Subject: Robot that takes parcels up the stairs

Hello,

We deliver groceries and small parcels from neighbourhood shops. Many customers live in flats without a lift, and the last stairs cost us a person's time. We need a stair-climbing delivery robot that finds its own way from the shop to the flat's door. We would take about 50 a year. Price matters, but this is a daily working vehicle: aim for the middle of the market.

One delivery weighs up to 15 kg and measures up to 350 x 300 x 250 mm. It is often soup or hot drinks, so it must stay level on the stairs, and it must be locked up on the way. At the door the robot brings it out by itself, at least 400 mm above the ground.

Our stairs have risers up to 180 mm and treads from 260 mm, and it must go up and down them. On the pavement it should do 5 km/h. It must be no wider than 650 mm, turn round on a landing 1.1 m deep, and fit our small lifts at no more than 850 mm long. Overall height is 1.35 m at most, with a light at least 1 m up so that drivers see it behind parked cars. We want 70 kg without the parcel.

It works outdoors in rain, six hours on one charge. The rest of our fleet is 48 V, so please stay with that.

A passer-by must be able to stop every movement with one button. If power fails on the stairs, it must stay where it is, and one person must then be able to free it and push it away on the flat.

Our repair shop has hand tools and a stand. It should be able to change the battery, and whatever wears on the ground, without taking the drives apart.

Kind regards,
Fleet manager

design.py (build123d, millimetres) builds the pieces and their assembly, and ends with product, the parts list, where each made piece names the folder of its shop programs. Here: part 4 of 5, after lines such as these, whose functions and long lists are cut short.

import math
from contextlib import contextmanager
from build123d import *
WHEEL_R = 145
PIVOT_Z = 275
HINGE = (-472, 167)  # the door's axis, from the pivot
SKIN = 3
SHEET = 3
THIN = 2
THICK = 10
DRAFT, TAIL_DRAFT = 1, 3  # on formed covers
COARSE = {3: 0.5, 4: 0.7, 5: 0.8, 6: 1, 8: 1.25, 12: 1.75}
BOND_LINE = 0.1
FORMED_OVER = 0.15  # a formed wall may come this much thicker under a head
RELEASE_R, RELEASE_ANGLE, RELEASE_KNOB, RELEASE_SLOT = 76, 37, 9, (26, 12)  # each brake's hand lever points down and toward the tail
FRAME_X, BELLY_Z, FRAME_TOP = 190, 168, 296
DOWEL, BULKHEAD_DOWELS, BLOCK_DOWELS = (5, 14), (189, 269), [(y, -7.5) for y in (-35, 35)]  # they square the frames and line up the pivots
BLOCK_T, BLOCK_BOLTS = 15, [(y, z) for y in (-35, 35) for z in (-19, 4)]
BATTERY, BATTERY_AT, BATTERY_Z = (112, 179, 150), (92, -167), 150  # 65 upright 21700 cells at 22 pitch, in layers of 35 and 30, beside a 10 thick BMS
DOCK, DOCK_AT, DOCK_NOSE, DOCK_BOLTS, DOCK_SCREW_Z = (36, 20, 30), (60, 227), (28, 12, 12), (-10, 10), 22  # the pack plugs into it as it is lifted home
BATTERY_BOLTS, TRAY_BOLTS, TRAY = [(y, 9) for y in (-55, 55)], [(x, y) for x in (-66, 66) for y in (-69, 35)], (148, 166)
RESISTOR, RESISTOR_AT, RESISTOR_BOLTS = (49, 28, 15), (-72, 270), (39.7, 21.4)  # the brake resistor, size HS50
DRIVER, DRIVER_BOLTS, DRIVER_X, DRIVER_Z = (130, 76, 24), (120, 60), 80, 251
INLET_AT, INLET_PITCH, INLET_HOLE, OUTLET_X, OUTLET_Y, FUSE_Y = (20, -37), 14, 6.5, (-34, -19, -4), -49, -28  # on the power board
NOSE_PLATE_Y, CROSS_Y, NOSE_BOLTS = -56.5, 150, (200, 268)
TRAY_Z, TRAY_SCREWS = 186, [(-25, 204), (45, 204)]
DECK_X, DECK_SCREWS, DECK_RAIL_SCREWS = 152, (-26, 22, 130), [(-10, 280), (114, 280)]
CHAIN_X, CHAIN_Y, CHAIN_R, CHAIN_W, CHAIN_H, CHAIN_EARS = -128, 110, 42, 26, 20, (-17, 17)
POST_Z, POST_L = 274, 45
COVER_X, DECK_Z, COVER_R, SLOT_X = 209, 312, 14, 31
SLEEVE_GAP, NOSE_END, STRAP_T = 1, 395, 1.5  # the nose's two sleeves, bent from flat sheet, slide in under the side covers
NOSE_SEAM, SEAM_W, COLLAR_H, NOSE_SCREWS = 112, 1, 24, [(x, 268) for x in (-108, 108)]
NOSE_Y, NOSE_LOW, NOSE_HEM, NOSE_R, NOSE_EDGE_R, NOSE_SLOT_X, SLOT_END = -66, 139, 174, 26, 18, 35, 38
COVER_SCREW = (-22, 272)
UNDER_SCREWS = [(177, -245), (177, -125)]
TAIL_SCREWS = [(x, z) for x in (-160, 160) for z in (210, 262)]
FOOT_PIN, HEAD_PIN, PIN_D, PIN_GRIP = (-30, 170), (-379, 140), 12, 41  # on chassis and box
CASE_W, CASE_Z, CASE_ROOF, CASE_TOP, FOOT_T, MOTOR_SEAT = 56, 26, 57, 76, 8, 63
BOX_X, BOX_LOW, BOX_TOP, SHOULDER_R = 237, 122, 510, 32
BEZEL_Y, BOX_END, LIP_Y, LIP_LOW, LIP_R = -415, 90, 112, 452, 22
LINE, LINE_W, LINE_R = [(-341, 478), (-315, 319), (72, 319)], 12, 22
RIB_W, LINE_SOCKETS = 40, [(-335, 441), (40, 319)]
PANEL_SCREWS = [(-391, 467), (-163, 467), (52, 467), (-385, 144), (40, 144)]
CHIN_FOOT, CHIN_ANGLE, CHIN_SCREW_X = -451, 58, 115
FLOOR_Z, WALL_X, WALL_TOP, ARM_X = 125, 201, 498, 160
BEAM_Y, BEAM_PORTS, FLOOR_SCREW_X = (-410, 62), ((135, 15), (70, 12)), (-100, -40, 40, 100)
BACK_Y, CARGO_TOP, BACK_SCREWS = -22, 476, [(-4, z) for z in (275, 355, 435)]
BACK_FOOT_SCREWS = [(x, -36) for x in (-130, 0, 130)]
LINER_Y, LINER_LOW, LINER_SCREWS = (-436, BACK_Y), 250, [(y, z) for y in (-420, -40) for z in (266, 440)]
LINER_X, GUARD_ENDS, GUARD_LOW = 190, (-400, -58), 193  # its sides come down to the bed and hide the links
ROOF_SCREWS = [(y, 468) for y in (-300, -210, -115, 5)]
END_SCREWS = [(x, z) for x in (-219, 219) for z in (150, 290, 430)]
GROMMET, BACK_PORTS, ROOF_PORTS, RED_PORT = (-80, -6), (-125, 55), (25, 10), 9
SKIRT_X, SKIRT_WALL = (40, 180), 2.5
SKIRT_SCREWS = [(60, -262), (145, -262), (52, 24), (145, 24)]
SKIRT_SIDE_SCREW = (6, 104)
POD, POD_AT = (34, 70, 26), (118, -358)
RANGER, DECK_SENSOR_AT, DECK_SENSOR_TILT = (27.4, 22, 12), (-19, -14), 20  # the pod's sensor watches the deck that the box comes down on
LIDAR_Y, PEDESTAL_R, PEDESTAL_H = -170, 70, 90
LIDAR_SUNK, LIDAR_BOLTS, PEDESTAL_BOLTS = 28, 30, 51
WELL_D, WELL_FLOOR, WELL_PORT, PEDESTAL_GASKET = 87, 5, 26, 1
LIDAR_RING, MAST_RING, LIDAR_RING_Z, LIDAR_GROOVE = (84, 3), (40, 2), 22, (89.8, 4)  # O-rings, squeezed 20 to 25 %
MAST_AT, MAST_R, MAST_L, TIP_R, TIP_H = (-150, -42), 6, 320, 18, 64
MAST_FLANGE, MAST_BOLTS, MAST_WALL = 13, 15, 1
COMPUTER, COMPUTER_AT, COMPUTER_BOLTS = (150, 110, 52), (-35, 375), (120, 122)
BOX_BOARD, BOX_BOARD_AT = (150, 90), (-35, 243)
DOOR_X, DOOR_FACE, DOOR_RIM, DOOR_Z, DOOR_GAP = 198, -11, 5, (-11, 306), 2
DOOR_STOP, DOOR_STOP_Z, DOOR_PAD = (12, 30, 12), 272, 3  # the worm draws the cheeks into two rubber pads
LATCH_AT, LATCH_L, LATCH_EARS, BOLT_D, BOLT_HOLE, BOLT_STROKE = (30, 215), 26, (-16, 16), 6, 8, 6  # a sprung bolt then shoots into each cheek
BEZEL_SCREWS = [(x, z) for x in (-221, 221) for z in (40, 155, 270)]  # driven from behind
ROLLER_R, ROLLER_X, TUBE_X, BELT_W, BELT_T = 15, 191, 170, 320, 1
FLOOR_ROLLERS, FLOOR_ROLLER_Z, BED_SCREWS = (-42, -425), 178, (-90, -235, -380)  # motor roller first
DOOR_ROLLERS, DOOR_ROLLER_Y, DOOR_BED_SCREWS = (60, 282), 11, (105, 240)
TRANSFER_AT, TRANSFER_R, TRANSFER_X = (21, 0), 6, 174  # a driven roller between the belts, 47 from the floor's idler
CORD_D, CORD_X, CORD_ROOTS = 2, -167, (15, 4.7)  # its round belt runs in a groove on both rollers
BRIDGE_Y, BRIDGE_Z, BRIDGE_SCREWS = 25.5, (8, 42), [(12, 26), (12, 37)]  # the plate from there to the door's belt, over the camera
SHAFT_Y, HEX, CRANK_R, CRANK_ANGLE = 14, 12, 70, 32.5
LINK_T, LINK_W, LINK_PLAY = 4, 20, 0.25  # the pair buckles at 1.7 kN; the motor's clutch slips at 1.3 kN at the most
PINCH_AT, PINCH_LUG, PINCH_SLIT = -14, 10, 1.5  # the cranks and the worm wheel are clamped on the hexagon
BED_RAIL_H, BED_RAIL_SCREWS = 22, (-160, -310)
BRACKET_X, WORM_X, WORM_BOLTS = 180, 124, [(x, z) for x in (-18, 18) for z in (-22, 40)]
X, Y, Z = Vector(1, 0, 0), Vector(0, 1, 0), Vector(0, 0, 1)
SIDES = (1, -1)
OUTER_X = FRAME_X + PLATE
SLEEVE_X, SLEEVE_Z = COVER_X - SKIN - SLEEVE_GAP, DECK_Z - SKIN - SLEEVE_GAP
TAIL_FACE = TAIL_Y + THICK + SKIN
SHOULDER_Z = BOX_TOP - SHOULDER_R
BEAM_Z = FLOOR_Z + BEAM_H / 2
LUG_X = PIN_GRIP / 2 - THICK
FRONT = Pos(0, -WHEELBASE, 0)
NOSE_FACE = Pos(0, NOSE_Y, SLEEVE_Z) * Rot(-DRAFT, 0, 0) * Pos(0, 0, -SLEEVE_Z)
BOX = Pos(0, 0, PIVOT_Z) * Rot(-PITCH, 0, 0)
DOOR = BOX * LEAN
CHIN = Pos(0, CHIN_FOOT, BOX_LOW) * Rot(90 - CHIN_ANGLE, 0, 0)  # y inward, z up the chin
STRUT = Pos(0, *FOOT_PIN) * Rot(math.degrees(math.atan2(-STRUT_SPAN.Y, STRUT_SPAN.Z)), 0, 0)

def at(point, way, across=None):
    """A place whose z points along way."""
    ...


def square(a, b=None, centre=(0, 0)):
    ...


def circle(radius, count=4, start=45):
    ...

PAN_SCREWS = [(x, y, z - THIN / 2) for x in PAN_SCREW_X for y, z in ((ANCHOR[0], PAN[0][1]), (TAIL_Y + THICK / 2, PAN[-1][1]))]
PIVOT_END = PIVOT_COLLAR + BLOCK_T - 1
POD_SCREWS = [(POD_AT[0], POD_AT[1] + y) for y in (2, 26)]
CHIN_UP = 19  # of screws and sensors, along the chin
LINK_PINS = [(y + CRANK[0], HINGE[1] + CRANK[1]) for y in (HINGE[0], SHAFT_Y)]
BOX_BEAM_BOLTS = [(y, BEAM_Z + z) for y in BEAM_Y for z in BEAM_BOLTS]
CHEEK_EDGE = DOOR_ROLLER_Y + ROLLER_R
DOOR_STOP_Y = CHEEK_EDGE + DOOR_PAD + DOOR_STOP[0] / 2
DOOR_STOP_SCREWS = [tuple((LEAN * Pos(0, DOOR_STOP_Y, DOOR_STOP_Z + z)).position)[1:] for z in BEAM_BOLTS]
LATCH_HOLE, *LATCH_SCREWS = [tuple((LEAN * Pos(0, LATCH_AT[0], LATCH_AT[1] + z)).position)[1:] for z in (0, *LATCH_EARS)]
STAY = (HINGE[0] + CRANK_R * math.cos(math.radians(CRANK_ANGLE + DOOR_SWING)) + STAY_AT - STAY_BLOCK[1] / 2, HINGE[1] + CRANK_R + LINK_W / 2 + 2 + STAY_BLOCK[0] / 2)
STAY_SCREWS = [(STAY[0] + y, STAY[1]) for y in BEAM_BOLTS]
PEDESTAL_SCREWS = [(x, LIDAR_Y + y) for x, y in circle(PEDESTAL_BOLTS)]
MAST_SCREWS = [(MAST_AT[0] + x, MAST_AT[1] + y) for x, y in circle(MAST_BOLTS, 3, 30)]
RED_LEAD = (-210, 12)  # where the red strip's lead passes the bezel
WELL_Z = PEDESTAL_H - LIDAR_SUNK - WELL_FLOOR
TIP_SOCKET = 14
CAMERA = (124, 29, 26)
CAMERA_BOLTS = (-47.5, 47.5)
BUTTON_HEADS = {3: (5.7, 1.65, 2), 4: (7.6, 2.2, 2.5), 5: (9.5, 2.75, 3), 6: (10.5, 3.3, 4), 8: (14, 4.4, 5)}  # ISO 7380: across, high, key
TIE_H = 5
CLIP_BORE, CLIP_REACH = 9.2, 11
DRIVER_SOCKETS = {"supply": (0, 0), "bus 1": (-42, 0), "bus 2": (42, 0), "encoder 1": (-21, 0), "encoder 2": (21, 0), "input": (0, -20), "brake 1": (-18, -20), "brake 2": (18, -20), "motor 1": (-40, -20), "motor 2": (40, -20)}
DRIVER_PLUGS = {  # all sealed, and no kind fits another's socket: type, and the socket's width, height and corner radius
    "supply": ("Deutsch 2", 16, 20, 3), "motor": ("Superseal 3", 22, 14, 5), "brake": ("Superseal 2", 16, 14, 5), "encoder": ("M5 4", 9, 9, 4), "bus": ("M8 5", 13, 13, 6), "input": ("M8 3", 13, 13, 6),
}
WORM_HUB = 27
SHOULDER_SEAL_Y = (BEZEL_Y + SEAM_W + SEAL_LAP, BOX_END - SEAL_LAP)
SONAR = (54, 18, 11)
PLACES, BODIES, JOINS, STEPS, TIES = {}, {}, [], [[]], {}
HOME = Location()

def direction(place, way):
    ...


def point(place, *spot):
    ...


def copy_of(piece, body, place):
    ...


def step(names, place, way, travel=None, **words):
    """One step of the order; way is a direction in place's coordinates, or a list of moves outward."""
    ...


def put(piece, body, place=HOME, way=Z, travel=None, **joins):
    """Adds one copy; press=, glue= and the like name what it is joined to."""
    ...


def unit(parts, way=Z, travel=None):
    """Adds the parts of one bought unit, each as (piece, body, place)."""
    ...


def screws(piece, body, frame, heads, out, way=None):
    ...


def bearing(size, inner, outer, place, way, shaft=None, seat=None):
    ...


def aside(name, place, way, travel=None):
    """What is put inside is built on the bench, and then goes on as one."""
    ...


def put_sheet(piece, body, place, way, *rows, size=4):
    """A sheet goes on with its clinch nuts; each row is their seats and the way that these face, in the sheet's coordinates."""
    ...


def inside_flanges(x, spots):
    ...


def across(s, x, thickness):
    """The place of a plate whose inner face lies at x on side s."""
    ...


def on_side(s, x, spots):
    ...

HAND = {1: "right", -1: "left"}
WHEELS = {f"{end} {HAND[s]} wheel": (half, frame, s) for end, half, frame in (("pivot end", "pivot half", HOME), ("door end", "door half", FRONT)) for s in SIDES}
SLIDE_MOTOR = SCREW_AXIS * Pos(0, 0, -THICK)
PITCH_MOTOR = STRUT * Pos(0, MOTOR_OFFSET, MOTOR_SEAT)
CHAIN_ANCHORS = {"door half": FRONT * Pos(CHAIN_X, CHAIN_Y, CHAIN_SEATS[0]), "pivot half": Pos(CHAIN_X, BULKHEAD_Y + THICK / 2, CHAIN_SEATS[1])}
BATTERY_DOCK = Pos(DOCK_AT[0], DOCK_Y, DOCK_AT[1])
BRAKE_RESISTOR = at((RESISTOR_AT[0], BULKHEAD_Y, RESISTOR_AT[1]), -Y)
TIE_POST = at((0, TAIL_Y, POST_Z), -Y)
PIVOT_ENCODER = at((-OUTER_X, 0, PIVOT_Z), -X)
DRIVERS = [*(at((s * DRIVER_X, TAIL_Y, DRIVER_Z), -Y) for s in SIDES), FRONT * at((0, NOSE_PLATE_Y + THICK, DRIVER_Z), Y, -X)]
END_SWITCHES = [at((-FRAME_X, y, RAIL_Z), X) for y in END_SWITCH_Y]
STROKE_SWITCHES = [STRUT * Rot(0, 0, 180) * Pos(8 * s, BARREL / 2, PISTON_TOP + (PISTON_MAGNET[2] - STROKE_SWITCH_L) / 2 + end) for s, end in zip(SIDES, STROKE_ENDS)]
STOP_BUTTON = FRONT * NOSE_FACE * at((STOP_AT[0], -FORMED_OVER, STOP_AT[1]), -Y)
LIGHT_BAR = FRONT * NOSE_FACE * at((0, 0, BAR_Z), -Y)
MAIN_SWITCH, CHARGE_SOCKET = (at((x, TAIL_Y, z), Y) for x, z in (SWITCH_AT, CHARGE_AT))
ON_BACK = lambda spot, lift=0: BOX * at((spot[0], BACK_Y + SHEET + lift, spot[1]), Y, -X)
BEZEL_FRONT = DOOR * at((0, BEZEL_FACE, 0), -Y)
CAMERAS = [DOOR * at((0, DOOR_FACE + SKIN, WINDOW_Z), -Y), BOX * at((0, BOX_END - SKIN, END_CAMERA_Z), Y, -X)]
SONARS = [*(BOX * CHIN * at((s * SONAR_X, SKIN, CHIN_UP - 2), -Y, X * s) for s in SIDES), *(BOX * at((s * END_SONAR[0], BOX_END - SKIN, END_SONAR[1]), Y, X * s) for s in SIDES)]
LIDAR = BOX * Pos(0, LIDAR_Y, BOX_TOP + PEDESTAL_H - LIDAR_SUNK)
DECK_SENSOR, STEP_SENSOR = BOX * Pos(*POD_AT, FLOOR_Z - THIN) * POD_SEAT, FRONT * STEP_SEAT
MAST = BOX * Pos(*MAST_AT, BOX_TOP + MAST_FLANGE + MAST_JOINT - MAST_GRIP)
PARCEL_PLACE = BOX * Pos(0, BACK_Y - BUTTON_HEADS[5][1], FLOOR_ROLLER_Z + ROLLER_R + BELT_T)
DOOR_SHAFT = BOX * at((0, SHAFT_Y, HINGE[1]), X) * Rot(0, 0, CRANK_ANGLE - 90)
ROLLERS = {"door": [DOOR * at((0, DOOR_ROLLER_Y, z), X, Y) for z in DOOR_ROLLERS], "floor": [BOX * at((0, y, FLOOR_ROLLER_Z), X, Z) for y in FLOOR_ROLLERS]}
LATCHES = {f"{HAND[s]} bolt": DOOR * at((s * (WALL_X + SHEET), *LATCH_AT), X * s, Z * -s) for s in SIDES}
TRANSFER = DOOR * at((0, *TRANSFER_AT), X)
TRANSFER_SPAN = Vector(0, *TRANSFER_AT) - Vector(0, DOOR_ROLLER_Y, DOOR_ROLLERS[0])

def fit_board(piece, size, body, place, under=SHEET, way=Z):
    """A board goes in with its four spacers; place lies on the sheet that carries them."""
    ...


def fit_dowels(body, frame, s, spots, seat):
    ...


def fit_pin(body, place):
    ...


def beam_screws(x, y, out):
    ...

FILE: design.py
def build_box_base(body="box"):
    with aside("box base", HOME, Z):
        put("Box beam", body, BOX * Pos(0, BEAM_Y[0], BEAM_Z), None)
        for s in SIDES:
            put("Pivot arm", body, BOX * across(s, ARM_X, THICK))
            put("Head lug", body, BOX * Pos(0, *HEAD_PIN) * across(s, LUG_X, THICK))
            put("Hinge bracket", body, BOX * Pos(0, *HINGE) * across(s, BRACKET_X, THICK))
        beam_screws(ARM_X, BEAM_Y[0], -Y)
        beam_screws(LUG_X, BEAM_Y[0], -Y)
        beam_screws(BRACKET_X, BEAM_Y[0], Y)
        put("Box beam", body, BOX * Pos(0, BEAM_Y[1], BEAM_Z))
        beam_screws(ARM_X, BEAM_Y[1], Y)
        floor = put_sheet("Box floor", body, BOX, -Z, ([point(CHIN, s * CHIN_SCREW_X, SKIN + THIN, CHIN_UP) for s in SIDES], Plane(CHIN).y_dir), size=3)
        screws("Screw M4x8", body, BOX, [(x, y, FLOOR_Z - THIN) for x in FLOOR_SCREW_X for y in BEAM_Y], -Z)
        put_sheet("Cargo back", body, BOX, Z, *inside_flanges(WALL_X - SHEET, BACK_SCREWS), ([(*p, FLOOR_Z + SHEET) for p in BACK_FOOT_SCREWS], Z),
                  ([(x, BACK_Y, z) for x, z in square(*COMPUTER_BOLTS, COMPUTER_AT)], -Y))
        screws("Screw M4x8", body, BOX, [(*p, FLOOR_Z - THIN) for p in BACK_FOOT_SCREWS], -Z)
        put("Grommet", body, BOX * Pos(*GROMMET, FLOOR_Z), snap=floor)
        pod = put("Sensor pod", body, BOX * Pos(*POD_AT, FLOOR_Z - THIN), -Z)
        screws("Tapping screw 2.9x9.5", body, BOX, [(*p, FLOOR_Z) for p in POD_SCREWS], Z)
        put("Deck sensor", body, DECK_SENSOR, -Y, glue=pod)
        for s in SIDES:
            put(f"Skirt {HAND[s]}", body, BOX, X * s)
            screws("Screw M4x18", body, BOX, on_side(s, SKIRT_X[1], [SKIRT_SIDE_SCREW]), X * s)
            screws("Tapping screw 2.9x9.5", body, BOX, [(s * x, y, FLOOR_Z) for x, y in SKIRT_SCREWS], Z)
            axis = BOX * at((s * (ARM_X + THICK), 0, 0), X * s)
            pin = put("Pivot pin", body, axis)
            put("Washer 8", body, axis * at((0, 0, -THICK), -Z), Z, 30)
            screws("Screw M8x16", body, axis, [(0, 0, -THICK - 2)], -Z)
            if s < 0:
                put("Magnet", body, axis * Pos(0, 0, PIVOT_END - 3), glue=pin)
            seat = at((s * (FRAME_X - BLOCK_T), 0, PIVOT_Z), X * s, Y * s)
            with aside(f"{HAND[s]} pivot", axis, Z):
                bearing("6004", body, "pivot half", seat, -Z, pin, put("Pivot block", "pivot half", seat, None))
    for k, s in enumerate(SIDES, 1):
        fit_dowels("pivot half", Pos(0, 0, PIVOT_Z), s, BLOCK_DOWELS, f"Pivot block-{k}")
        screws("Screw M6x20", "pivot half", Pos(0, 0, PIVOT_Z), on_side(s, OUTER_X, BLOCK_BOLTS), X * s)
    fit_pin(body, BOX * Pos(0, *HEAD_PIN))


def build_conveyor(name, body, place, fixings):
    """Bed, rollers and belt go in and come out as one; the belt slips off sideways."""
    motor, idler = ROLLERS[name]
    put_sheet(f"{name.capitalize()} bed", body, place, None, *inside_flanges(ROLLER_X - THIN, [(y, 0) for y in fixings]))
    unit([("Motor roller axle", body, motor), ("Motor roller tube", f"{name} belt", motor)], Z * direction(place, X)[0])
    unit([("Idler axle", body, idler), ("Idler tube", f"{name} idler", idler)])
    put(f"{name.capitalize()} belt", body, motor)


def fit_camera(body, place, skin):
    put("Camera pane", body, place, glue=skin)
    with aside(f"camera on {skin}", place, -Z):
        put("Camera holder", body, place, None, glue=skin)
        put("Depth camera", body, place)
        screws("Screw M4x8", body, place, [(x, 0, -CAMERA[2] - 3) for x in CAMERA_BOLTS], -Z)


def build_door_drive(body="box"):
    with aside("door drive", BOX, [Y * 2, Z * 500]):
        shaft = put("Door shaft", "crank", DOOR_SHAFT, None)
        _, wheel = unit([("Door motor", body, BOX * Pos(WORM_X, SHAFT_Y, HINGE[1])), ("Worm wheel", "crank", DOOR_SHAFT * Pos(0, 0, WORM_X))], X)
        JOINS.append([wheel, shaft, "clamp"])
        cranks = [s * (ROLLER_X + SHEET - THICK / 2) for s in SIDES]
        for s, z in zip(SIDES, cranks):
            put("Door crank", "crank", DOOR_SHAFT * Pos(0, 0, z - THICK / 2), Z * s, clamp=shaft)
        screws("Cap screw M5x20", "crank", DOOR_SHAFT, [(PINCH_LUG, PINCH_AT, z) for z in (*cranks, WORM_X - WORM_HUB - THICK / 2)], X)
    screws("Screw M5x10", body, BOX, [(WORM_X + x, BACK_Y, HINGE[1] + z) for x, z in WORM_BOLTS], -Y)
    fit_board("Box board", BOX_BOARD, body, ON_BACK(BOX_BOARD_AT))
    put("Computer", body, ON_BACK(COMPUTER_AT))
    screws("Screw M4x8", body, ON_BACK(COMPUTER_AT), [(*p, 3) for p in square(*COMPUTER_BOLTS)], Z)
    fit_ties(body)


def build_door(body="door"):
    outer = ROLLER_X + SHEET
    with aside("door", BOX, -Y):
        skin = put("Door skin", body, DOOR, None)
        put("Door seal", body, DOOR, glue=skin)
        put("Nip guard", body, DOOR * Pos(0, DOOR_RIM, DOOR_Z[1] - SKIN) * Rot(3 * DRAFT, 0, 0), Y, glue=skin)
        fit_camera(body, CAMERAS[0], skin)
        with aside("door belt", DOOR, Y):
            build_conveyor("door", body, DOOR * at((0, DOOR_ROLLER_Y, 0), Y, -X), DOOR_BED_SCREWS)
            with aside("transfer", DOOR, Y):
                put_sheet("Transfer plate", body, DOOR, None, *inside_flanges(ROLLER_X - THIN, BRIDGE_SCREWS), size=3)
                fit_ties(body)
                unit([("Transfer axle", body, TRANSFER), ("Transfer tube", "transfer roller", TRANSFER)], X)
                for s in SIDES:
                    screws("Screw M3x8", body, DOOR, on_side(s, TRANSFER_X + THIN, [TRANSFER_AT]), X * s)
            belt = DOOR * at((CORD_X, DOOR_ROLLER_Y, DOOR_ROLLERS[0]), X, TRANSFER_SPAN.cross(X))
            step([copy_of("Transfer belt", body, belt)], DOOR, None, in_place="wound")  # stretched over the rollers' ends
            for s in SIDES:
                cheek = put(f"Door cheek {HAND[s]}", body, DOOR, X * s, glue=skin)
                put("Hinge bush", body, DOOR * at((s * ROLLER_X, 0, 0), X * s), -Z, 20, press=cheek)
                screws("Screw M4x8", body, DOOR, on_side(s, outer, [(DOOR_ROLLER_Y, z) for z in DOOR_BED_SCREWS]), X * s)
                screws("Screw M5x10", body, DOOR, on_side(s, outer, [(DOOR_ROLLER_Y, z) for z in DOOR_ROLLERS]), X * s)
                screws("Screw M3x8", body, DOOR, on_side(s, outer, BRIDGE_SCREWS), X * s)
    for s in SIDES:
        put("Hinge pin", "box", DOOR * at((s * (BRACKET_X + THICK), 0, 0), X * s))
        eye = (s * (outer + LINK_PLAY), *LINK_PINS[0])
        put("Door link", f"{HAND[s]} link", BOX * across(s, outer + LINK_PLAY, LINK_T) * at((0, *LINK_PINS[0]), X, -Z), Z * s)
        put("Link screw", "crank", BOX * at((s * outer, *LINK_PINS[1]), X * s))
        put("Link stud", f"{HAND[s]} link", BOX * at(eye, X * -s), [Z * 30, Y * -s * 600])


def build_cargo_room(body="box"):
    """The door hangs and the floor is wired before walls and conveyor close it in."""
    outer, along_bed = WALL_X + SHEET, lambda spots: [(y, FLOOR_ROLLER_Z) for y in spots]
    for s in SIDES:
        with aside(f"{HAND[s]} wall", BOX, X * s):
            wall = put_sheet(f"Box wall {HAND[s]}", body, BOX, None, (on_side(s, WALL_X, PANEL_SCREWS + ROOF_SCREWS), X * -s), ([(x, BOX_END - SKIN - SHEET, z) for x, z in END_SCREWS if x * s > 0], -Y))
            put("Shaft bush", body, BOX * at((s * WALL_X, SHAFT_Y, HINGE[1]), X * s), -Z, press=wall)
            put("Bed rail", body, BOX * across(s, ROLLER_X, THICK) * Pos(0, 0, FLOOR_ROLLER_Z), X * -s)
            stop = put("Door stop", body, DOOR * at((s * WALL_X, DOOR_STOP_Y, DOOR_STOP_Z), X * -s))
            screws("Screw M4x12", body, BOX, on_side(s, outer, along_bed(BED_RAIL_SCREWS) + DOOR_STOP_SCREWS), X * s)
            put("Door pad", body, DOOR * at((s * (WALL_X - DOOR_STOP[2] / 2), CHEEK_EDGE + DOOR_PAD, DOOR_STOP_Z), -Y), glue=stop)
            put("Stay block", body, BOX * at((s * WALL_X, *STAY), X * -s, Z))
            screws("Screw M5x10", body, BOX, on_side(s, outer, STAY_SCREWS), X * s)
            bolt = f"{HAND[s]} bolt"
            unit([("Door latch", body, LATCHES[bolt]), ("Latch bolt", bolt, LATCHES[bolt])])
            screws("Screw M4x8", body, BOX, on_side(s, WALL_X, LATCH_SCREWS), X * -s)
        screws("Screw M5x12", body, BOX, on_side(s, outer, BOX_BEAM_BOLTS), X * s)
        screws("Screw M4x10", body, BOX, on_side(s, outer, BACK_SCREWS), X * s)
    fit_ties(body, "wall")
    with aside("floor belt", BOX, Z):
        build_conveyor("floor", body, BOX * Pos(0, 0, FLOOR_ROLLER_Z), BED_SCREWS)
    for s in SIDES:
        screws("Screw M4x18", body, BOX, on_side(s, outer, along_bed(BED_SCREWS)), X * s)
        screws("Cap screw M5x20", body, BOX, on_side(s, outer, along_bed(FLOOR_ROLLERS)), X * s)
    put("Parcel", "parcel", PARCEL_PLACE)
    with aside("liner", BOX, Z):
        liner = put("Cargo liner", body, BOX, None)
        for s in SIDES:
            for spot in on_side(s, LINER_X + THIN, LINER_SCREWS):
                put("Liner nut", body, BOX * at(spot, X * s), glue=liner)
    for s in SIDES:
        screws("Screw M4x10", body, BOX, on_side(s, outer, LINER_SCREWS), X * s)


def fit_box_skin(body="box"):
    outer = WALL_X + SHEET
    with aside("roof", BOX, Z):
        plate = put("Roof plate", body, BOX, None)
        skins = [put("Roof", body, BOX), put("Roof strip", body, BOX, glue=plate)]
        put("Roof light", body, BOX, glue=[plate, *skins])  # bedded in sealant along both edges
        for s in SIDES:
            put("Shoulder seal", body, BOX * at((s * (BOX_X - SKIN), sum(SHOULDER_SEAL_Y) / 2, SHOULDER_Z - SEAM_W / 2), X * s), Y * -s, glue=skins)
        put("Pedestal gasket", body, BOX * Pos(0, LIDAR_Y, BOX_TOP), glue=skins[0])
        put("Mast O-ring", body, BOX * Pos(*MAST_AT, BOX_TOP + 0.75))
        with aside("lidar", BOX, Z):
            put("Lidar pedestal", body, BOX * Pos(0, LIDAR_Y, BOX_TOP), None)
            step([copy_of("Pedestal standoff", body, BOX * at((*p, BOX_TOP + WELL_Z), -Z)) for p in PEDESTAL_SCREWS], BOX, -Z)
            put("Lidar O-ring", body, LIDAR * Pos(0, 0, LIDAR_RING_Z))
            unit([("Lidar", body, LIDAR), ("Lidar cap", body, LIDAR)])
            screws("Screw M3x10", body, LIDAR, [(*p, -WELL_FLOOR) for p in circle(LIDAR_BOLTS)], -Z)
        foot = put("Mast foot", body, BOX * Pos(*MAST_AT, BOX_TOP))
        for piece, spots in (("Screw M4x10", PEDESTAL_SCREWS), ("Screw M4x12", MAST_SCREWS)):
            screws(piece, body, BOX, [(*p, BOX_TOP - SKIN - THIN) for p in spots], -Z)
        put("Cable bush", body, BOX * Pos(*MAST_AT, BOX_TOP - SKIN - THIN), -Z, press=plate)
        joint = put("Mast joint", body, BOX * Pos(*MAST_AT, BOX_TOP + MAST_FLANGE), glue=foot)
        mast = put("Mast", body, MAST, glue=joint)
        put("Mast lamp", body, MAST * Pos(0, 0, MAST_L), glue=mast)
        put("Mast tip", body, MAST * Pos(0, 0, MAST_L - TIP_SOCKET), glue=mast)
        fit_ties(body, "roof")
    for s in SIDES:
        screws("Screw M4x8", body, BOX, on_side(s, outer + THIN, ROOF_SCREWS), X * s)
        step([copy_of("Panel standoff", body, BOX * at(p, X * s)) for p in on_side(s, outer, PANEL_SCREWS)], BOX, X * s)
    with aside("bezel", BOX, -Y):
        bezel = put("Bezel", body, BOX, None)
        put("Bezel seal", body, BOX, Y, glue=bezel)
        for spot in BEZEL_SCREWS:
            put("Bezel nut", body, BEZEL_FRONT * Pos(*spot), glue=bezel)
        put("Red strip", body, BEZEL_FRONT, glue=bezel)
        put("Red diffuser", body, BEZEL_FRONT * Pos(0, 0, BOND_LINE), glue=bezel)
        for place in SONARS[:2]:
            put("Ultrasonic sensor", body, place, -Z, 20, glue=bezel)
    for s in SIDES:
        screws("Screw M4x10", body, BEZEL_FRONT, [(x, z, -SKIN - SHEET) for x, z in BEZEL_SCREWS if x * s > 0], -Z, [Z * -90, X * s * 200])
    screws("Screw M3x8", body, BOX * CHIN, [(s * CHIN_SCREW_X, 0, CHIN_UP) for s in SIDES], -Y)
    for s in SIDES:
        with aside(f"{HAND[s]} panel", BOX, X * s):
            side = put("Side panel", body, BOX * across(s, BOX_X - SKIN, SKIN), None)
            rib = put(f"Panel rib {HAND[s]}", body, BOX, X * -s, glue=side)
            put("Light line", body, BOX * across(s, BOX_X - SKIN, SKIN + 1), X * s, glue=rib)
        screws("Screw M4x10", body, BOX, on_side(s, BOX_X, PANEL_SCREWS), X * s)
    with aside("end panel", BOX, [Y * 3.5, Z * -28, Y * 200]):
        end = put("End panel", body, BOX * Pos(0, BOX_END, 0), None)
        fit_camera(body, CAMERAS[1], end)
        for place in SONARS[2:]:
            put("Ultrasonic sensor", body, place, -Z, glue=end)
    screws("Screw M4x10", body, BOX, [(x, BOX_END, z) for x, z in END_SCREWS], Y)


def fit_chassis_covers():
    step([copy_of("Nose standoff", "door half", FRONT * at((x, NOSE_PLATE_Y, z), -Y)) for x, z in NOSE_SCREWS], FRONT, -Y)
    with aside("nose", FRONT, [Y * -45, Z * 60, Y * -600]):
        nose = put("Nose cover", "door half", FRONT, None)
        for s in SIDES:
            side = FRONT * Pos(0, NOSE_SEAM, 0) * Rot(0, 0, 90 - 90 * s)
            seats = (at((96, 0, SLEEVE_Z - SKIN), -Z), Pos(SLEEVE_X - SKIN, 0, NOSE_HEM) * Rot(0, -DRAFT, 0) * at((0, 0, 48), -X, Z))
            sleeve = put(f"Nose sleeve {HAND[s]}", "door half", FRONT, Y, glue=[put("Seam strap", "door half", side * seat, Z, 30, glue=nose) for seat in seats])
            put("Slot lip", "door half", FRONT * Pos(0, (NOSE_SEAM + SEAM_W + NOSE_END) / 2, SLEEVE_Z - SKIN) * Rot(0, 0, 90 - 90 * s), -Z, glue=sleeve)
        put("Slot collar", "door half", FRONT * Pos(0, 0, SLEEVE_Z - SKIN), -Z, glue=nose)
        put("Notch liner", "door half", FRONT * NOSE_FACE, Y, glue=nose)
        put("Light bar", "door half", LIGHT_BAR, -Z, glue=nose)
        unit([("Stop button", "door half", STOP_BUTTON), ("Stop head", "door half", STOP_BUTTON)])
        put("Panel nut", "door half", STOP_BUTTON * at((0, 0, -SKIN - FORMED_OVER), -Z))
    screws("Screw M4x10", "door half", FRONT, [(s * DECK_X, y, SLEEVE_Z + FORMED_OVER * (y < NOSE_SEAM)) for s in SIDES for y in DECK_SCREWS], Z)
    screws("Screw M4x8", "door half", FRONT, [(x, point(NOSE_FACE, x, -FORMED_OVER, z - BUTTON_HEADS[4][0] / 2)[1], z) for x, z in NOSE_SCREWS], -Y)
    body = "pivot half"
    for s in SIDES:
        put("Cover spacer", body, at((s * OUTER_X, *COVER_SCREW), X * s))
        put(f"Side cover {HAND[s]}", body, HOME, X * s)
        screws("Screw M4x8", body, HOME, on_side(s, COVER_X, [COVER_SCREW]), X * s)
        screws("Screw M4x10", body, HOME, [(s * x, y, BELLY_Z - SKIN) for x, y in UNDER_SCREWS], -Z)
    put("Splash pan", body, HOME, Y.rotate(Axis.X, -RELEASE_ANGLE), 200)  # over the brakes' levers
    screws("Screw M4x8", body, HOME, PAN_SCREWS, -Z)
    put("Tail cover", body, HOME, Y)
    screws("Screw M4x12", body, HOME, [(x, TAIL_FACE + FORMED_OVER, z) for x, z in TAIL_SCREWS], Y)
    put("Socket cap", body, CHARGE_SOCKET, press="Charging socket-1")


def fit_battery(body="pivot half"):
    place = Pos(*BATTERY_AT, BATTERY_Z)
    with aside("battery", place, -Z):  # four screws from below free it, and it unplugs as it is lowered
        put("Battery tray", body, place, None)
        put("Battery", body, place)
        for s in SIDES:
            screws("Screw M4x8", body, place, on_side(s, BATTERY[0] / 2 + THIN, BATTERY_BOLTS), X * s)
    screws("Screw M4x10", body, place, [(*p, BELLY_Z - BATTERY_Z - THIN) for p in TRAY_BOLTS], -Z)

# ---- Wiring
# Rails; currents with every motor at its rating and full speed
#   VBAT, 39 to 53.3 V, 47.6 A: battery (its own 50 A fuse), dock, 16 mm2, power board. The charger stops at 4.1 V a cell, which leaves 100 Wh of room for braking.
#     It charges through a diode, so the socket's pins are dead without it.
#   BUS: behind two DC contactors in series, the second bridged by a precharge resistor. The motion board reads the voltage after each, and does not start on a welded one.
#     A chopper puts the 10 ohm brake resistor on it from 56.8 V (320 W; the laden robot gives 224 W down stairs), and a suppressor takes the spikes.
#     DRIVE1 19.2 A (20 A fuse), DRIVE2 13.4 A and DRIVE3 11.1 A (15 A fuses): AWG12 to the door-end, right and left driver.
#     Each driver holds its intake to that figure; peak torque takes 19 A in the windings and is there up to a third of top speed, which covers stairs.
#     DRIVE4 1.7 A (5 A fuse): AWG18 to the box board, where a converter makes the 24 V of the door's and the belts' bridges and of the door's bolts.
#     The bolts are let go before the belts run, so they don't add to the 1.7 A.
#   +48V 2.2 A (5 A fuse): through the key switch to the converters of both boards. It stays on in a stop, and feeds no motor.
#   +24V_STOP, 0.4 A: a converter of its own on the power board, for the stop loop, the coils and the drivers' safety inputs.
#   +24V, regulated: 0.4 A on the power board for the light bar and the 5 V converter; on the box board, with a fuse each, for computer and lidar and for the lights.
#   +5V, 1 A: one converter on the power board for the motion board and its sensors, one on the box board for its sensors.
# Loads
#   Door-end driver: both door-end wheels and the step sensor. Right driver: right pivot-end wheel and pitch. Left driver: left pivot-end wheel and wheelbase.
#     Each motor, brake and encoder has its own lead to its channel; the drivers hang on the motion board's CAN bus, which has 120 ohm there and on the box board. Their plugs are sealed, and no two kinds of circuit share a kind of plug.
#     The encoders are absolute, so a motor takes its load before its brake lifts. A lifted brake is held at half voltage, 4 W.
#   Stop button: one contact on each side of the contactors' coils. Each driver's two safety inputs lie across these coils; without either it cuts its bridges and its brake outputs,
#     so all nine drives lose their torque and the spring brakes fall in, whatever BUS holds.
#   Motion board: pivot encoder, two slide end switches, two strut switches, and a watchdog for each contactor.
#   Box board: door motor, two door bolts, two motor rollers, red strip, three light lines plugged in a chain, mast lamp, four ultrasonic sensors, deck sensor, and the computer.
#   Computer: lidar (M12) and two depth cameras (USB). Nothing has a fan.
# A round's mean: computer and sensors 54 W, dimmed lights 10, brakes 20, coils and drivers 10, wheels 75; 169 W run 6 h on 1,054 Wh.
LINK_NETS = "+5V GND VOLTS MID_VOLTS BUS_VOLTS STOP_OK RUN_1 RUN_2 BAR_ON COIL_HIGH COIL_1 COIL_2"
DRIVER_NETS = "CANH CANL COIL_HIGH COIL_1 COIL_2"
SONAR_NETS = "+5V GND PING_{0} ECHO_{0}"
SOCKETS = {  # reference, series, place on the board, turn, nets from pin 1
    "Power board": {
        "battery": ("J1", "pads", INLET_AT, 90, "GND VBAT"),
        "door-end driver": ("J2", "XT60", (OUTLET_X[0], OUTLET_Y), 90, "GND DRIVE1"),
        "right driver": ("J3", "XT60", (OUTLET_X[1], OUTLET_Y), 90, "GND DRIVE2"),
        "left driver": ("J4", "XT60", (OUTLET_X[2], OUTLET_Y), 90, "GND DRIVE3"),
        "tail": ("J5", "VH", (32, 53), 0, "+48V KEY GND CHARGE"),
        "box": ("J6", "VH", (14, 53), 0, "GND +48V DRIVE4"),
        "nose": ("J7", "XH", (-34, 54), 0, "+24V_STOP COIL_HIGH COIL_LOW GND +24V BAR"),
        "link": ("J8", "PH", (-9, 54), 0, LINK_NETS),
        "resistor": ("J9", "VH", (6, -41), 90, "DUMP DUMP_FEED"),
    },
    "Motion board": {
        "link": ("J1", "PH", (-9, -26), 0, LINK_NETS),
        "frame": ("J2", "PH", (-33.5, -26), 0, "+5V GND ANGLE +5V GND SLIDE_SHORT +5V GND SLIDE_LONG"),
        "strut": ("J3", "PH", (12, -26), 0, "STRUT_IN GND STRUT_OUT GND"),
        "door-end bus": ("J4", "XH", (-44, -8), 90, DRIVER_NETS),
        "pivot-end bus": ("J5", "XH", (-26, 24), 0, DRIVER_NETS),
        "box bus": ("J6", "XH", (34, 0), 90, "CANH CANL"),
    },
    "Box board": {
        "supply": ("J1", "VH", (45, -37), 0, "GND +48V DRIVE4 CANH CANL"),
        "computer": ("J2", "XH", (-50, 38), 0, "COMPUTER GND CANH CANL"),
        "door motor": ("J3", "XH", (-68, 16), 90, "DOOR_A DOOR_B +5V GND DOOR_HALL DOOR_END"),
        "floor roller": ("J4", "XH", (-68, -8), 90, "FLOOR_A FLOOR_B"),
        "door roller": ("J5", "PH", (-68, -24), 90, "RAMP_A RAMP_B"),
        "red strip": ("J6", "EH", (68, 0), 90, "LAMPS RED"),
        "light line": ("J7", "PH", (68, 12), 90, "LAMPS LINE"),
        "mast lamp": ("J8", "ZH", (68, 26), 90, "LAMPS MAST"),
        "deck sensor": ("J9", "PH", (-56, -38), 0, "+5V GND DECK"),
        "sonar 1": ("J10", "PH", (-42, -38), 0, SONAR_NETS.format(1)),
        "sonar 2": ("J11", "PH", (68, -18), 90, SONAR_NETS.format(2)),
        "sonar 3": ("J12", "PH", (-16, -38), 0, SONAR_NETS.format(3)),
        "sonar 4": ("J13", "PH", (18, -38), 0, SONAR_NETS.format(4)),
        "latches": ("J14", "EH", (-24, 8), 0, "BOLTS LATCH BOLTS LATCH"),
    },
}


TIE_MOUNTS = {  # by stage: what each is bonded to, frame, place, the way it faces, the way the bundle runs, the bundle's radius
    "pivot half": {
        "encoder": ("Pivot side plate-2", HOME, (-FRAME_X, 10, 240), X, Y, 2),
        "middle": ("Pivot side plate-2", HOME, (-FRAME_X, -62, 240), X, Y, 2),
        "frame": ("Pivot side plate-2", HOME, (-FRAME_X, -125, 240), X, Y, 2),
    },
    "door half": {f"door end {HAND[s]} wheel": ("Nose belly plate-1", FRONT, (s * 60, 33, TRAY_Z + SHEET), Z, X * s + 2 * Y, 4.5) for s in SIDES}
    | {"step": ("Nose belly plate-1", FRONT, (-14, 44, TRAY_Z), -Z, Y - X, 1.5)},
    "strut": {
        "stroke": ("Pitch brake-1", STRUT, (16, -CASE_W / 2, 98), -Y, Z, 2),
        "case": ("Belt case-1", STRUT, (2, -CASE_W / 2, 56), -Y, X, 2),
        "can": ("Pitch stator-1", PITCH_MOTOR, (0, 28, 50), Y, X - Z, 4),
        "flank": ("Belt case-1", STRUT, (CASE_W / 2, 72, 53), X, Y, 1.7),
    },
    "box": {
        "riser": ("Cargo back-1", BOX, (GROMMET[0], BACK_Y + SHEET, 150), Y, Z, 3),
        "right sill": ("Box floor-1", BOX, (70, -375, FLOOR_Z), Z, Y, 2),
        "right floor": ("Box floor-1", BOX, (100, -290, FLOOR_Z), Z, Y, 2.5),
        "right middle": ("Box floor-1", BOX, (78, -185, FLOOR_Z), Z, 4 * Y - X, 2.5),
        "right back": ("Box floor-1", BOX, (BACK_PORTS[1], -80, FLOOR_Z), Z, Y, 2.5),
        "right riser": ("Cargo back-1", BOX, (BACK_PORTS[1], BACK_Y + SHEET, 180), Y, Z, 2.5),
        "left sill": ("Box floor-1", BOX, (-130, -355, FLOOR_Z), Z, Y, 2.5),
        "chin": ("Box floor-1", BOX * CHIN, (-98, SKIN + THIN, 17), Y, -X - Z, 1.7),
        "left floor": ("Box floor-1", BOX, (BACK_PORTS[0], -225, FLOOR_Z), Z, Y, 2.5),
        "left back": ("Box floor-1", BOX, (BACK_PORTS[0], -100, FLOOR_Z), Z, Y, 2.5),
        "left riser": ("Cargo back-1", BOX, (BACK_PORTS[0] - 10, BACK_Y + SHEET, 195), Y, Z, 2.5),
        "roller": ("Cargo back-1", BOX, (85, BACK_Y + SHEET, 235), Y, X, 2),
        "right latch": ("Cargo back-1", BOX, (80, BACK_Y + SHEET, 290), Y, X + Z / 2, 1.5),
        "left latch": ("Cargo back-1", BOX, (-125, BACK_Y + SHEET, 300), Y, X, 1.5),
        **{f"{HAND[s]} corner": ("Cargo back-1", BOX, (s * 160, BACK_Y + SHEET, 335), Y, X * s + Z / 3, 1.5) for s in SIDES},
        "mast riser": ("Cargo back-1", BOX, (-172, BACK_Y + SHEET, 380), Y, Z, 1.5),
    },
    "wall": {f"wall {k}": ("Box wall left-1", BOX, (-WALL_X - SHEET, y, 193), -X, Y, 1.5) for k, y in enumerate((-350, -235, -120, -10))}
    | {f"{HAND[s]} latch {k}": (f"Box wall {HAND[s]}-1", BOX, (s * (WALL_X + SHEET), y, 319), X * s, Y, 1.5) for s in SIDES for k, y in enumerate((-370, -255, -140, -25))},
    "door": {"hinge": ("Transfer plate-1", DOOR, (152, BRIDGE_Y - THIN, 27), -Y, 2 * X + Z, 2)},
    "roof": {
        "lidar": ("Roof plate-1", BOX, (15, -60, BOX_TOP - SKIN - THIN), -Z, X + 2 * Y, 3),
        "mast": ("Roof plate-1", BOX, (MAST_AT[0], 0, BOX_TOP - SKIN - THIN), -Z, Y, 1.5),
    },
}
CUT_LENGTHS = {  # free lengths, run by run
    "pivot end right wheel": [41, 56, 60, 55, 95, 58],
    "pivot end left wheel": [41, 56, 60, 55, 95, 58],
    "door end right wheel": [105, 58, 95, 75, 110, 90],
    "door end left wheel": [105, 58, 95, 75, 110, 90],
    "battery": [78, 84],
    "brake resistor": [49, 38],
    "step sensor": [40, 150],
    "slide crossing": [90, 150, 180, 12, 453, 135, 110, 85, 130, 195],
    "driver supply": [230, 230, 120, 195, 125],
    "driver bus": [85, 100],
    "bus link": [67],
    "board link": [45],
    "frame sensors": [135, 72, 75, 65, 75, 105, 36],
    "key and charger": [115, 70, 80, 95],
    "slide motor": [14, 165, 110],
    "slide encoder": [14, 160, 105],
    "pitch motor": [80, 114, 145, 44, 34],
    "pitch brake": [60, 110],
    "strut switches": [110, 180, 55, 90, 70],
    "pivot crossing": [125, 100, 215, 80],
    "left floor": [140, 125, 150, 135, 130, 140, 180, 55],
    "right floor": [40, 195, 95, 220, 95, 115, 115, 105, 60, 70, 55],
    "floor roller": [155, 65],
    "door motor": [100],
    "latches": [110, 120, 120, 120, 135, 95, 120, 110, 120, 120, 120, 135, 55, 150],
    "computer": [105],
    "lidar": [170, 200],
    "mast lamp": [440, 145, 155],
    "red strip": [130, 120, 120, 115, 205],
    "light line": [195],
    "roof light right": [70],
    "roof light left": [70],
    "end camera": [180],
    "sonar 3": [170],
    "sonar 4": [115],
}


def fit_ties(body, stage=None):
    for name, (on, frame, spot, out, along, radius) in TIE_MOUNTS[stage or body].items():
        place = frame * at(spot, out, along)
        TIES[name] = tie(put("Tie mount", body, place, Z, 30, glue=on), place, (0, 0, TIE_H + radius), X)


def tie(on, place, spot, along):
    return {"tie": on, **fork(place, spot, along)}


def fork(place, spot, along):
    return {"at": point(place, *spot), "along": direction(place, along.normalized())}


def lead(on, place, spot, out, by="lead", **words):
    return {"on": on, "by": by, "at": point(place, *spot), "out": direction(place, out.normalized()), **words}


def on_driver(k, socket, **words):
    rating = {"amps": 25, "mm2": 4} if socket == "supply" else {}  # series DTP
    return lead(f"Motor driver-{k + 1}", DRIVERS[k], (*DRIVER_SOCKETS[socket], DRIVER[2]), Z, DRIVER_PLUGS[socket.split()[0]][0], row=direction(DRIVERS[k], Y if "exit" in words else X), **LABELLED, **rating, **words)


def on_board(board, socket):
    return {"board": f"{board} board-1", "ref": SOCKETS[f"{board} board"][socket][0], **LABELLED, **({} if board == "Box" else THREADED)}


def way(place, *spots):
    return [point(place, *spot) for spot in spots]


def strands(nets, start, end, size, colours, amps, first=(1, 1)):
    """One wire a net, pin by pin from the first pins named."""
    return [[net, f"{start}.{first[0] + k}", f"{end}.{first[1] + k}", f"{size} {colour}", amps] for k, (net, colour) in enumerate(zip(nets.split(), colours.split()))]


def sensor(nets, start, end, first=1):
    return strands(nets, start, end, "AWG26 flex", "red black white yellow green", 0.05, (first, 1))


def cable(kind, d, wires):
    """The same wires as the cores of one cable."""
    (start, _), (end, _) = (pin.split(".") for pin in wires[0][1:3])
    return [{"kind": kind, "d": d, "from": start, "to": end, "cores": [[net, a.split(".")[1], b.split(".")[1], size.split()[-1], amps] for net, a, b, size, amps in wires]}]


def bus(start, end, first=(1, 1)):
    return cable("2x0.34 twisted pair, chain cable", 3, strands("CANH CANL", start, end, "AWG22", "yellow green", 0.05, first))


def driver_bus(start, end):
    return cable("5x0.14 chain cable with a twisted pair", 4, strands(DRIVER_NETS, start, end, "AWG26", "yellow green brown white blue", 0.05))


def supply(net, start, end, gauge, amps):
    return strands(f"GND {net}", start, end, f"AWG{gauge} silicone", "black red", amps)


def harness(name, after, ends, runs, wires, **holds):
    """A run lists ends, holds and points, and may close with its cover; the cut lengths go between them in turn."""
    lengths, laid = iter(CUT_LENGTHS.get(name, ())), []
    holds = {stop: TIES[stop] for run in runs for stop in run if isinstance(stop, str) and stop in TIES and stop not in ends} | holds
    for run in runs:
        words = run.pop() if isinstance(run[-1], dict) else {}
        laid.append({"via": [item for stop in run[:-1] for item in ([stop, next(lengths, 0)] if isinstance(stop, str) else [stop])] + run[-1:], **words})
    return {"name": name, "after": after, "ends": ends, "holds": holds, "runs": laid, "wires": [w for w in wires if isinstance(w, list)], "cables": [w for w in wires if isinstance(w, dict)]}


BRAID, TWISTED, SLEEVE = {"cover": "braid"}, {"cover": "twisted"}, {"cover": "sleeve"}
LABELLED = {"keyed": "labelled; like plugs within its reach carry like circuits"}
THREADED = {"fitted_in_place": True}  # the housing goes on once the wires have passed their seal
MOTOR_LEADS = {"motor": ("U V W", "AWG16 silicone", "yellow green blue"), "brake": ("BRAKE+ BRAKE-", "AWG22 silicone", "red black"), "encoder": ("+5V GND DATA+ DATA-", "AWG26 flex", "red black white yellow")}


def motor_wires(kind, amps):
    nets, size, colours = MOTOR_LEADS[kind]
    wires = strands(nets, kind, kind + " plug", size, colours, {"motor": amps, "brake": 0.35, "encoder": 0.05}[kind])
    return cable("4x0.08 screened robot cable", 3, wires) if kind == "encoder" else wires


def wheel_leads():
    for k, (wheel, (half, frame, s)) in enumerate(WHEELS.items()):
        driver, channel, out = (k, 2 if s > 0 else 1, Z) if half == "pivot half" else (2, 1 if s > 0 else 2, Y)
        ends, runs = {}, []
        for kind, piece, x, r in (("motor", "stator", 98, 38.75), ("brake", "brake", 64, 38), ("encoder", "encoder", 41, 22)):
            ends |= {kind: lead(f"Wheel {piece}-{k + 1}", frame, Vector(s * x, 0, WHEEL_R) + out * r, out), kind + " plug": on_driver(driver, f"{kind} {channel}")}
            in_spray = [SLEEVE] if out is Y and kind != "encoder" else []
            runs += [[kind, *(way(frame, (s * (x / 2 + 36), 66, 178)) if out is Y else []), wheel, *in_spray], [wheel, kind + " plug"]]
        breakout = {} if wheel in TIES else {wheel: fork(HOME, (s * 100, 0, 222), Y / 2 + Z + X * s / 4)}
        yield harness(wheel, "Rail stop-4", ends, runs, [wire for kind in MOTOR_LEADS for wire in motor_wires(kind, 9.5)], **breakout)


def chassis_harnesses():
    yield harness("battery", "Rail stop-4", {"dock": lead("Battery dock-1", BATTERY_DOCK, (-DOCK[0] / 2, 2, DOCK[2] - 9), -X), "board": on_board("Power", "battery")},
                  [["dock", (0, -243, 250), "battery seal", "board"]], strands("GND VBAT", "dock", "board", "16 mm2 silicone", "black red", 47.6))  # the soldered joints are coated with silicone
    yield harness("brake resistor", "Rail stop-4", {"resistor": lead("Brake resistor-1", BRAKE_RESISTOR, (-6, -RESISTOR[1] / 4, 9), -Y), "port": on_board("Power", "resistor")},
                  [["resistor", "resistor seal", "port"]], strands("DUMP DUMP_FEED", "port", "resistor", "AWG18 silicone", "white red", 5.6))
    yield harness("step sensor", "Rail stop-4", {"sensor": lead("Step sensor-1", STEP_SENSOR, (0, RANGER[1] / 2, -1), Y, "M8 3", **LABELLED), "input": on_driver(2, "input")},
                  [["sensor", "step", *way(FRONT, (-42, 76, 190), (-30, 60, 226)), "input"]], cable("3x0.14 sensor cable", 3, sensor("+5V GND STEP", "input", "sensor")))
    ends = {"power": on_board("Power", "door-end driver"), "nose": on_board("Power", "nose"), "bus port": on_board("Motion", "door-end bus"), "supply": on_driver(2, "supply"), "can": on_driver(2, "bus 2"),
            "stop": lead("Stop button-1", STOP_BUTTON, (0, 0, -44), -Z, "M8 4"), "bar": lead("Light bar-1", LIGHT_BAR, (-98, 0, -SKIN - 3), -Z, "M8 2")}
    anchors = [tie(f"Chain anchor-{k}", place, (0, 12, CHAIN_H / 2), -Y) for k, place in enumerate(CHAIN_ANCHORS.values(), 1)]
    yield harness("slide crossing", "Energy chain-1", ends,
                  [["power", "chain seal"], ["nose", "chain seal"], ["bus port", (-140, -180, 266), "chain seal"], ["chain seal", "bridge"], ["bridge", "chain", {"chain": True}],
                   ["chain", *way(FRONT, (-106, 140, 210)), "split", BRAID], ["split", "supply"], ["split", "can"], ["split", "bar"], ["chain", *way(FRONT, (-138, 140, 225), (-162, 90, 250)), "stop", SLEEVE]],
                  supply("DRIVE1", "power", "supply", 12, 19.2) + driver_bus("bus port", "can") + strands("+24V_STOP COIL_HIGH COIL_LOW GND", "nose", "stop", "AWG24 flex", "red orange blue grey", 0.3)
                  + strands("+24V BAR", "nose", "bar", "AWG24 flex", "red white", 0.2, (5, 1)),
                  chain=anchors[0], bridge=anchors[1], split=fork(FRONT, (-62, 80, 268), -Y))
    ends = {"right": on_board("Power", "right driver"), "left": on_board("Power", "left driver"), "right plug": on_driver(0, "supply"), "left plug": on_driver(1, "supply")}
    yield harness("driver supply", "Rail stop-4", ends, [["right", (-114, -205, 256), "drives seal"], ["left", (-100, -205, 256), "drives seal"], ["drives seal", "left plug"], ["drives seal", (-124, -5, 272), (-70, 28, 280), "post", (42, 24, 278), (72, 14, 262), "right plug"]],
                  supply("DRIVE2", "right", "right plug", 12, 13.4) + supply("DRIVE3", "left", "left plug", 12, 11.1), post={"by": "Cable clip-1", **fork(TIE_POST, (0, CLIP_REACH, POST_L + CLIP_BORE / 2 + 1), X)})
    yield harness("driver bus", "Rail stop-4", {"port": on_board("Motion", "pivot-end bus"), "left": on_driver(1, "bus 1")}, [["port", "bus seal", "left"]], driver_bus("port", "left"))
    yield harness("bus link", "Rail stop-4", {"left": on_driver(1, "bus 2", exit=[1, 0, 0]), "right": on_driver(0, "bus 1", exit=[-1, 0, 0])}, [["left", "right"]], driver_bus("left", "right"))
    yield harness("board link", "Rail stop-4", {"power": on_board("Power", "link"), "motion": on_board("Motion", "link")}, [["power", "motion"]],
                  strands(LINK_NETS, "power", "motion", "AWG26", "red black white grey brown yellow green orange blue violet pink white", 0.3))
    ends = {"port": on_board("Motion", "frame"), "angle": lead("Pivot encoder-1", PIVOT_ENCODER, (12.5, 0, 5), X), "short": lead("End switch-2", END_SWITCHES[1], (-3, 19, 5), Y - 2 * X),
            "long": lead("End switch-1", END_SWITCHES[0], (0, 19, 8), Y - X)}
    yield harness("frame sensors", "Rail stop-4", ends, [["angle", (-201, 52, 270), (-193, 66, 268), (-183, 56, 250), "encoder"], ["short", "encoder", "middle", "frame", "frame seal", "port"], ["long", "frame"]],
                  sensor("+5V GND ANGLE", "port", "angle") + sensor("+5V GND SLIDE_SHORT", "port", "short", 4) + sensor("+5V GND SLIDE_LONG", "port", "long", 7))
    ends = {"port": on_board("Power", "tail"), "key": lead("Main switch-1", MAIN_SWITCH, (0, 0, -28), -Z), "charge": lead("Charging socket-1", CHARGE_SOCKET, (0, 0, -18), -Z)}
    yield harness("key and charger", "Rail stop-4", ends, [["port", "tail seal", "split", BRAID], ["split", "key"], ["split", "charge"]],
                  strands("+48V KEY", "port", "key", "AWG18 silicone", "orange red", 2.2) + strands("GND CHARGE", "port", "charge", "AWG18 silicone", "black red", 5, (3, 1)), split=fork(HOME, (-84, 10, 236), Y))
    for kind, z, amps in (("motor", -68, 1.5), ("encoder", -86, 0)):
        ends = {kind: lead("Slide motor-1", SLIDE_MOTOR, (-20.5, 0, z), -X), kind + " plug": on_driver(1, kind + " 2") | THREADED}
        yield harness("slide " + kind, "Rail stop-4", ends, [[kind, kind + " in seal", kind + " out seal", kind + " plug"]], motor_wires(kind, amps))
    exits = {"motor": ("Pitch stator-1", 28, 121), "encoder": ("Pitch encoder-1", 28, 150)}
    ends = {kind: lead(on, PITCH_MOTOR, (*circle(r, 1, 110)[0], z), Y - Z) for kind, (on, r, z) in exits.items()} | {kind + " plug": on_driver(0, kind + " 1") for kind in exits}
    yield harness("pitch motor", "@strut", ends, [*([kind, "can"] for kind in exits), ["can", "split", BRAID], *(["split", kind + " plug"] for kind in exits)], [wire for kind in exits for wire in motor_wires(kind, 3.7)],
                  split=fork(HOME, (56, 12, 244), Y))
    ends = {"brake": lead("Pitch brake-1", STRUT, (22, CASE_W / 2, CASE_TOP + 6), X + 2 * Y - Z), "brake plug": on_driver(0, "brake 1")}
    yield harness("pitch brake", "@strut", ends, [["brake", "flank", "brake plug", TWISTED]], motor_wires("brake", 0))
    ends = {"port": on_board("Motion", "strut"), **{name: lead(f"Stroke switch-{k + 1}", STROKE_SWITCHES[k], (0, 1.5, 2), Y - 2 * Z) for k, name in enumerate(("in", "out"))}}
    yield harness("strut switches", "@strut", ends, [["in", *way(STRUT, (18, -32, 140)), "stroke"], ["out", *way(STRUT, (20, -32, 140)), "stroke"], ["stroke", "case", "strut seal", "port", SLEEVE]], sensor("STRUT_IN GND", "port", "in") + sensor("STRUT_OUT GND", "port", "out", 3))
    ends = {"power": on_board("Power", "box"), "port": on_board("Motion", "box bus"), "box": {**on_board("Box", "supply"), "after": "@floor belt"}}
    yield harness("pivot crossing", "@strut", ends, [["power", "pivot seal"], ["port", "pivot seal"], ["pivot seal", *way(BOX, (GROMMET[0], -8, 10), (*GROMMET, FLOOR_Z)), "riser", "box", BRAID]],
                  [[net, f"power.{k}", f"box.{k}", f"AWG18 silicone {colour}", amps] for k, (net, colour, amps) in enumerate((("GND", "black", 3.7), ("+48V", "red", 2), ("DRIVE4", "orange", 1.7)), 1)] + bus("port", "box", (1, 4)))


def box_harnesses():
    computer, (w, h, _) = ON_BACK(COMPUTER_AT), COMPUTER
    port = lambda s, z, plug: lead("Computer-1", computer, (-s * w / 2, z, 24), X * -s, plug, row=direction(computer, Y))
    sonar = lambda k, by="lead": lead(f"Ultrasonic sensor-{k}", SONARS[k - 1], (-SONAR[0] / 2, 0, -SONAR[2] / 2), -X, by, row=direction(SONARS[k - 1], Y))
    usb = [{"kind": "USB robot cable, torsion rated", "d": 3.2, "from": "camera", "to": "usb", "amps": 0.6}]
    pair = lambda socket, start, end, gauge, amps: strands(SOCKETS["Box board"][socket][4], start, end, f"AWG{gauge} silicone", "red black", amps)
    ends = {"camera": lead("Depth camera-1", CAMERAS[0], (26, -20, -11), -X), "usb": port(-1, -25, "USB-C"), "sonar": sonar(2, "JST PH 4"), "port": on_board("Box", "sonar 2")}
    yield harness("left floor", "Link stud-2", ends,
                  [["camera", *way(DOOR, (-30, 0, 0), (-70, 8, -6)), "chin", *way(BOX, (-135, -420, 142)), "left sill"], ["sonar", *way(BOX, (-138, -420, 138)), "left sill", "left floor", "left back", *way(BOX, (BACK_PORTS[0], -20, 148)), "left riser", "usb"], ["left riser", "port"]],
                  sensor(SONAR_NETS.format(2), "port", "sonar") + usb)
    ends = {"drum": lead("Motor roller axle-1", DOOR, (175, DOOR_ROLLER_Y, DOOR_ROLLERS[0] - 6), -Z), "sonar": sonar(1, "JST PH 4"), "deck": lead("Deck sensor-1", DECK_SENSOR, (0, 8, RANGER[2] / 2), Z, "JST GH 3", row=[1, 0, 0]),
            "drum port": on_board("Box", "door roller"), "sonar port": on_board("Box", "sonar 1"), "deck port": on_board("Box", "deck sensor")}
    yield harness("right floor", "Link stud-2", ends,
                  [["drum", "hinge", *way(DOOR, (125, 4, 10), (95, 5, -3), (84, 17, -15)), *way(BOX, (70, -420, 140)), "right sill", "right floor"], ["sonar", *way(BOX, (135, -410, 140)), "right floor", SLEEVE], ["deck", "right floor"],
                   ["right floor", "right middle", "right back", *way(BOX, (BACK_PORTS[1], -20, 147)), "right riser", BRAID], *(["right riser", name + " port"] for name in ("drum", "sonar", "deck"))],
                  pair("door roller", "drum port", "drum", 24, 0.9) + sensor(SONAR_NETS.format(1), "sonar port", "sonar") + sensor("+5V GND DECK", "deck port", "deck"),
                  hinge={**TIES["hinge"], "after": "Transfer belt-1"})
    yield harness("floor roller", "@floor belt", {"drum": lead("Motor roller axle-2", BOX, (176, FLOOR_ROLLERS[0] + 6, FLOOR_ROLLER_Z), Y), "port": on_board("Box", "floor roller")},
                  [["drum", *way(BOX, (174, -12, 184), (155, -11, 230)), "roller", "port", TWISTED]], pair("floor roller", "port", "drum", 22, 0.9))
    yield harness("door motor", "@floor belt", {"motor": lead("Door motor-1", BOX, (WORM_X - 23, SHAFT_Y + 8, 290), -X), "port": on_board("Box", "door motor")}, [["motor", "port", SLEEVE]],
                  pair("door motor", "port", "motor", 22, 1.1) + strands("+5V GND DOOR_HALL DOOR_END", "port", "motor", "AWG26 flex", "orange grey white yellow", 0.05, (3, 3)))
    ends = {HAND[s]: lead(f"Door latch-{k}", DOOR, (s * (WALL_X + SHEET + LATCH_L / 2), LATCH_AT[0] + 10, LATCH_AT[1]), Y) for k, s in enumerate(SIDES, 1)} | {"port": on_board("Box", "latches")}
    yield harness("latches", "@floor belt", ends, [[HAND[s], *(f"{HAND[s]} latch {k}" for k in range(4)), *way(BOX, (s * (WALL_X + 1), 28, 346)), f"{HAND[s]} corner", f"{HAND[s]} latch", "port"] for s in SIDES],
                  [wire for s in SIDES for wire in strands("BOLTS LATCH", "port", HAND[s], "AWG24 silicone", "red black", 0.25, (2 - s, 1))])
    yield harness("computer", "@floor belt", {"port": on_board("Box", "computer"), "inlet": port(1, -40, "Micro-Fit 2x2")}, [["port", "inlet"]],
                  pair("computer", "port", "inlet", 22, 2.2) + bus("port", "inlet", (3, 3)))
    yield harness("lidar", TIES["mast"]["tie"], {"head": lead("Lidar-1", LIDAR, (0, 0, 0), -Z), "plug": {**port(1, 40, "M12 8"), "after": "@roof"}}, [["head", *way(BOX, (0, LIDAR_Y + 25, BOX_TOP - SKIN)), "lidar", *way(BOX, (105, 5, 470)), "plug"]],
                  [{"kind": "screened sensor cable, Ethernet and supply", "d": 5, "from": "head", "to": "plug", "amps": 0.8}])
    yield harness("mast lamp", "@roof", {"lamp": lead("Mast lamp-1", MAST, (0, 0, MAST_L - 10), -Z), "port": on_board("Box", "mast lamp")},
                  [["lamp", *way(BOX, (*MAST_AT, BOX_TOP), (MAST_AT[0], -30, 490)), "mast", "mast riser", "port"]], pair("mast lamp", "port", "lamp", 26, 0.05))
    ends = {"strip": lead("Red strip-1", BEZEL_FRONT, (*RED_LEAD, 0), -Z), "port": on_board("Box", "red strip")}
    yield harness("red strip", "@bezel", ends, [["strip", "wall 0", "wall 1", "wall 2", "wall 3", *way(BOX, (-WALL_X - 1, 36, 243)), "port"]], pair("red strip", "port", "strip", 24, 0.45))
    socket = lambda s, spot: lead(f"Light line-{SIDES.index(s) + 1}", BOX, (s * (BOX_X - SKIN), *spot), X * -s, "JST GH 2", row=direction(BOX, Y))
    yield harness("light line", "@bezel", {"strip": socket(-1, LINE_SOCKETS[1]), "port": on_board("Box", "light line")},
                  [["strip", *way(BOX, (-WALL_X - 1, 38, 288)), "port"]], pair("light line", "port", "strip", 26, 0.6))
    for s in SIDES:
        ends = {"roof": lead("Roof light-1", BOX, (s * (BOX_X - SKIN - 1), LINE[0][0], SHOULDER_Z + 9), X * -s), "side": socket(s, LINE_SOCKETS[0])}
        yield harness(f"roof light {HAND[s]}", "@bezel", ends, [["roof", "side", SLEEVE]], pair("light line", "roof", "side", 26, 0.4))
    yield harness("end camera", "@left panel", {"camera": lead("Depth camera-2", CAMERAS[1], (26, -20, -11), -X, "USB-C", row=direction(CAMERAS[1], Z)), "usb": port(1, 0, "USB-C")}, [["camera", *way(BOX, (95, 45, 378)), "usb"]], usb)
    for k in (3, 4):
        yield harness(f"sonar {k}", "@left panel", {"sonar": sonar(k, "JST PH 4"), "port": on_board("Box", f"sonar {k}")}, [["sonar", "port"]], sensor(SONAR_NETS.format(k), "port", "sonar"))


def copies(piece, shape):
    return [place * shape for place in PLACES[piece]]


def made(material, finish, *names):
    return {name: {"folder": name.lower().replace(" ", "_"), "material": material, "finish": finish} for name in names}


def bought(name, material, finish, grams, threads=(), **words):
    return {"bought": name, "material": material, "finish": finish, "grams": grams, **({"threads": list(threads)} if threads else {}), **words}


def thread(d, spots, start, end, pitch=None, male=False):
    return [{"male": male, "d": d, "pitch": pitch or COARSE[d], "from": [*p, start], "to": [*p, end]} for p in spots]


def cross_thread(d, start, end):
    return [{"male": False, "d": d, "pitch": COARSE[d], "from": list(start), "to": list(end)}]


def hinge(name, on, place, way=Z, moves=None, **words):
    return {"name": name, "type": "hinge", "on": on, "moves": moves or name, "at": point(place, 0, 0, 0), "axis": direction(place, way), **words}


MIDDLE = [(0, 0)]
WHEEL_MOTOR = "brushless planetary gear motor 48 V 400 W, 9.5 A, IP65, 30:1, 110 rpm, 30 N m, 60 peak, hardened hollow shaft 20, with 2 N m spring brake, latching hand release and absolute encoder"
PITCH_DRIVE = "brushless motor 48 V 150 W, 3.7 A, 3000 rpm, 0.48 N m, with absolute encoder"
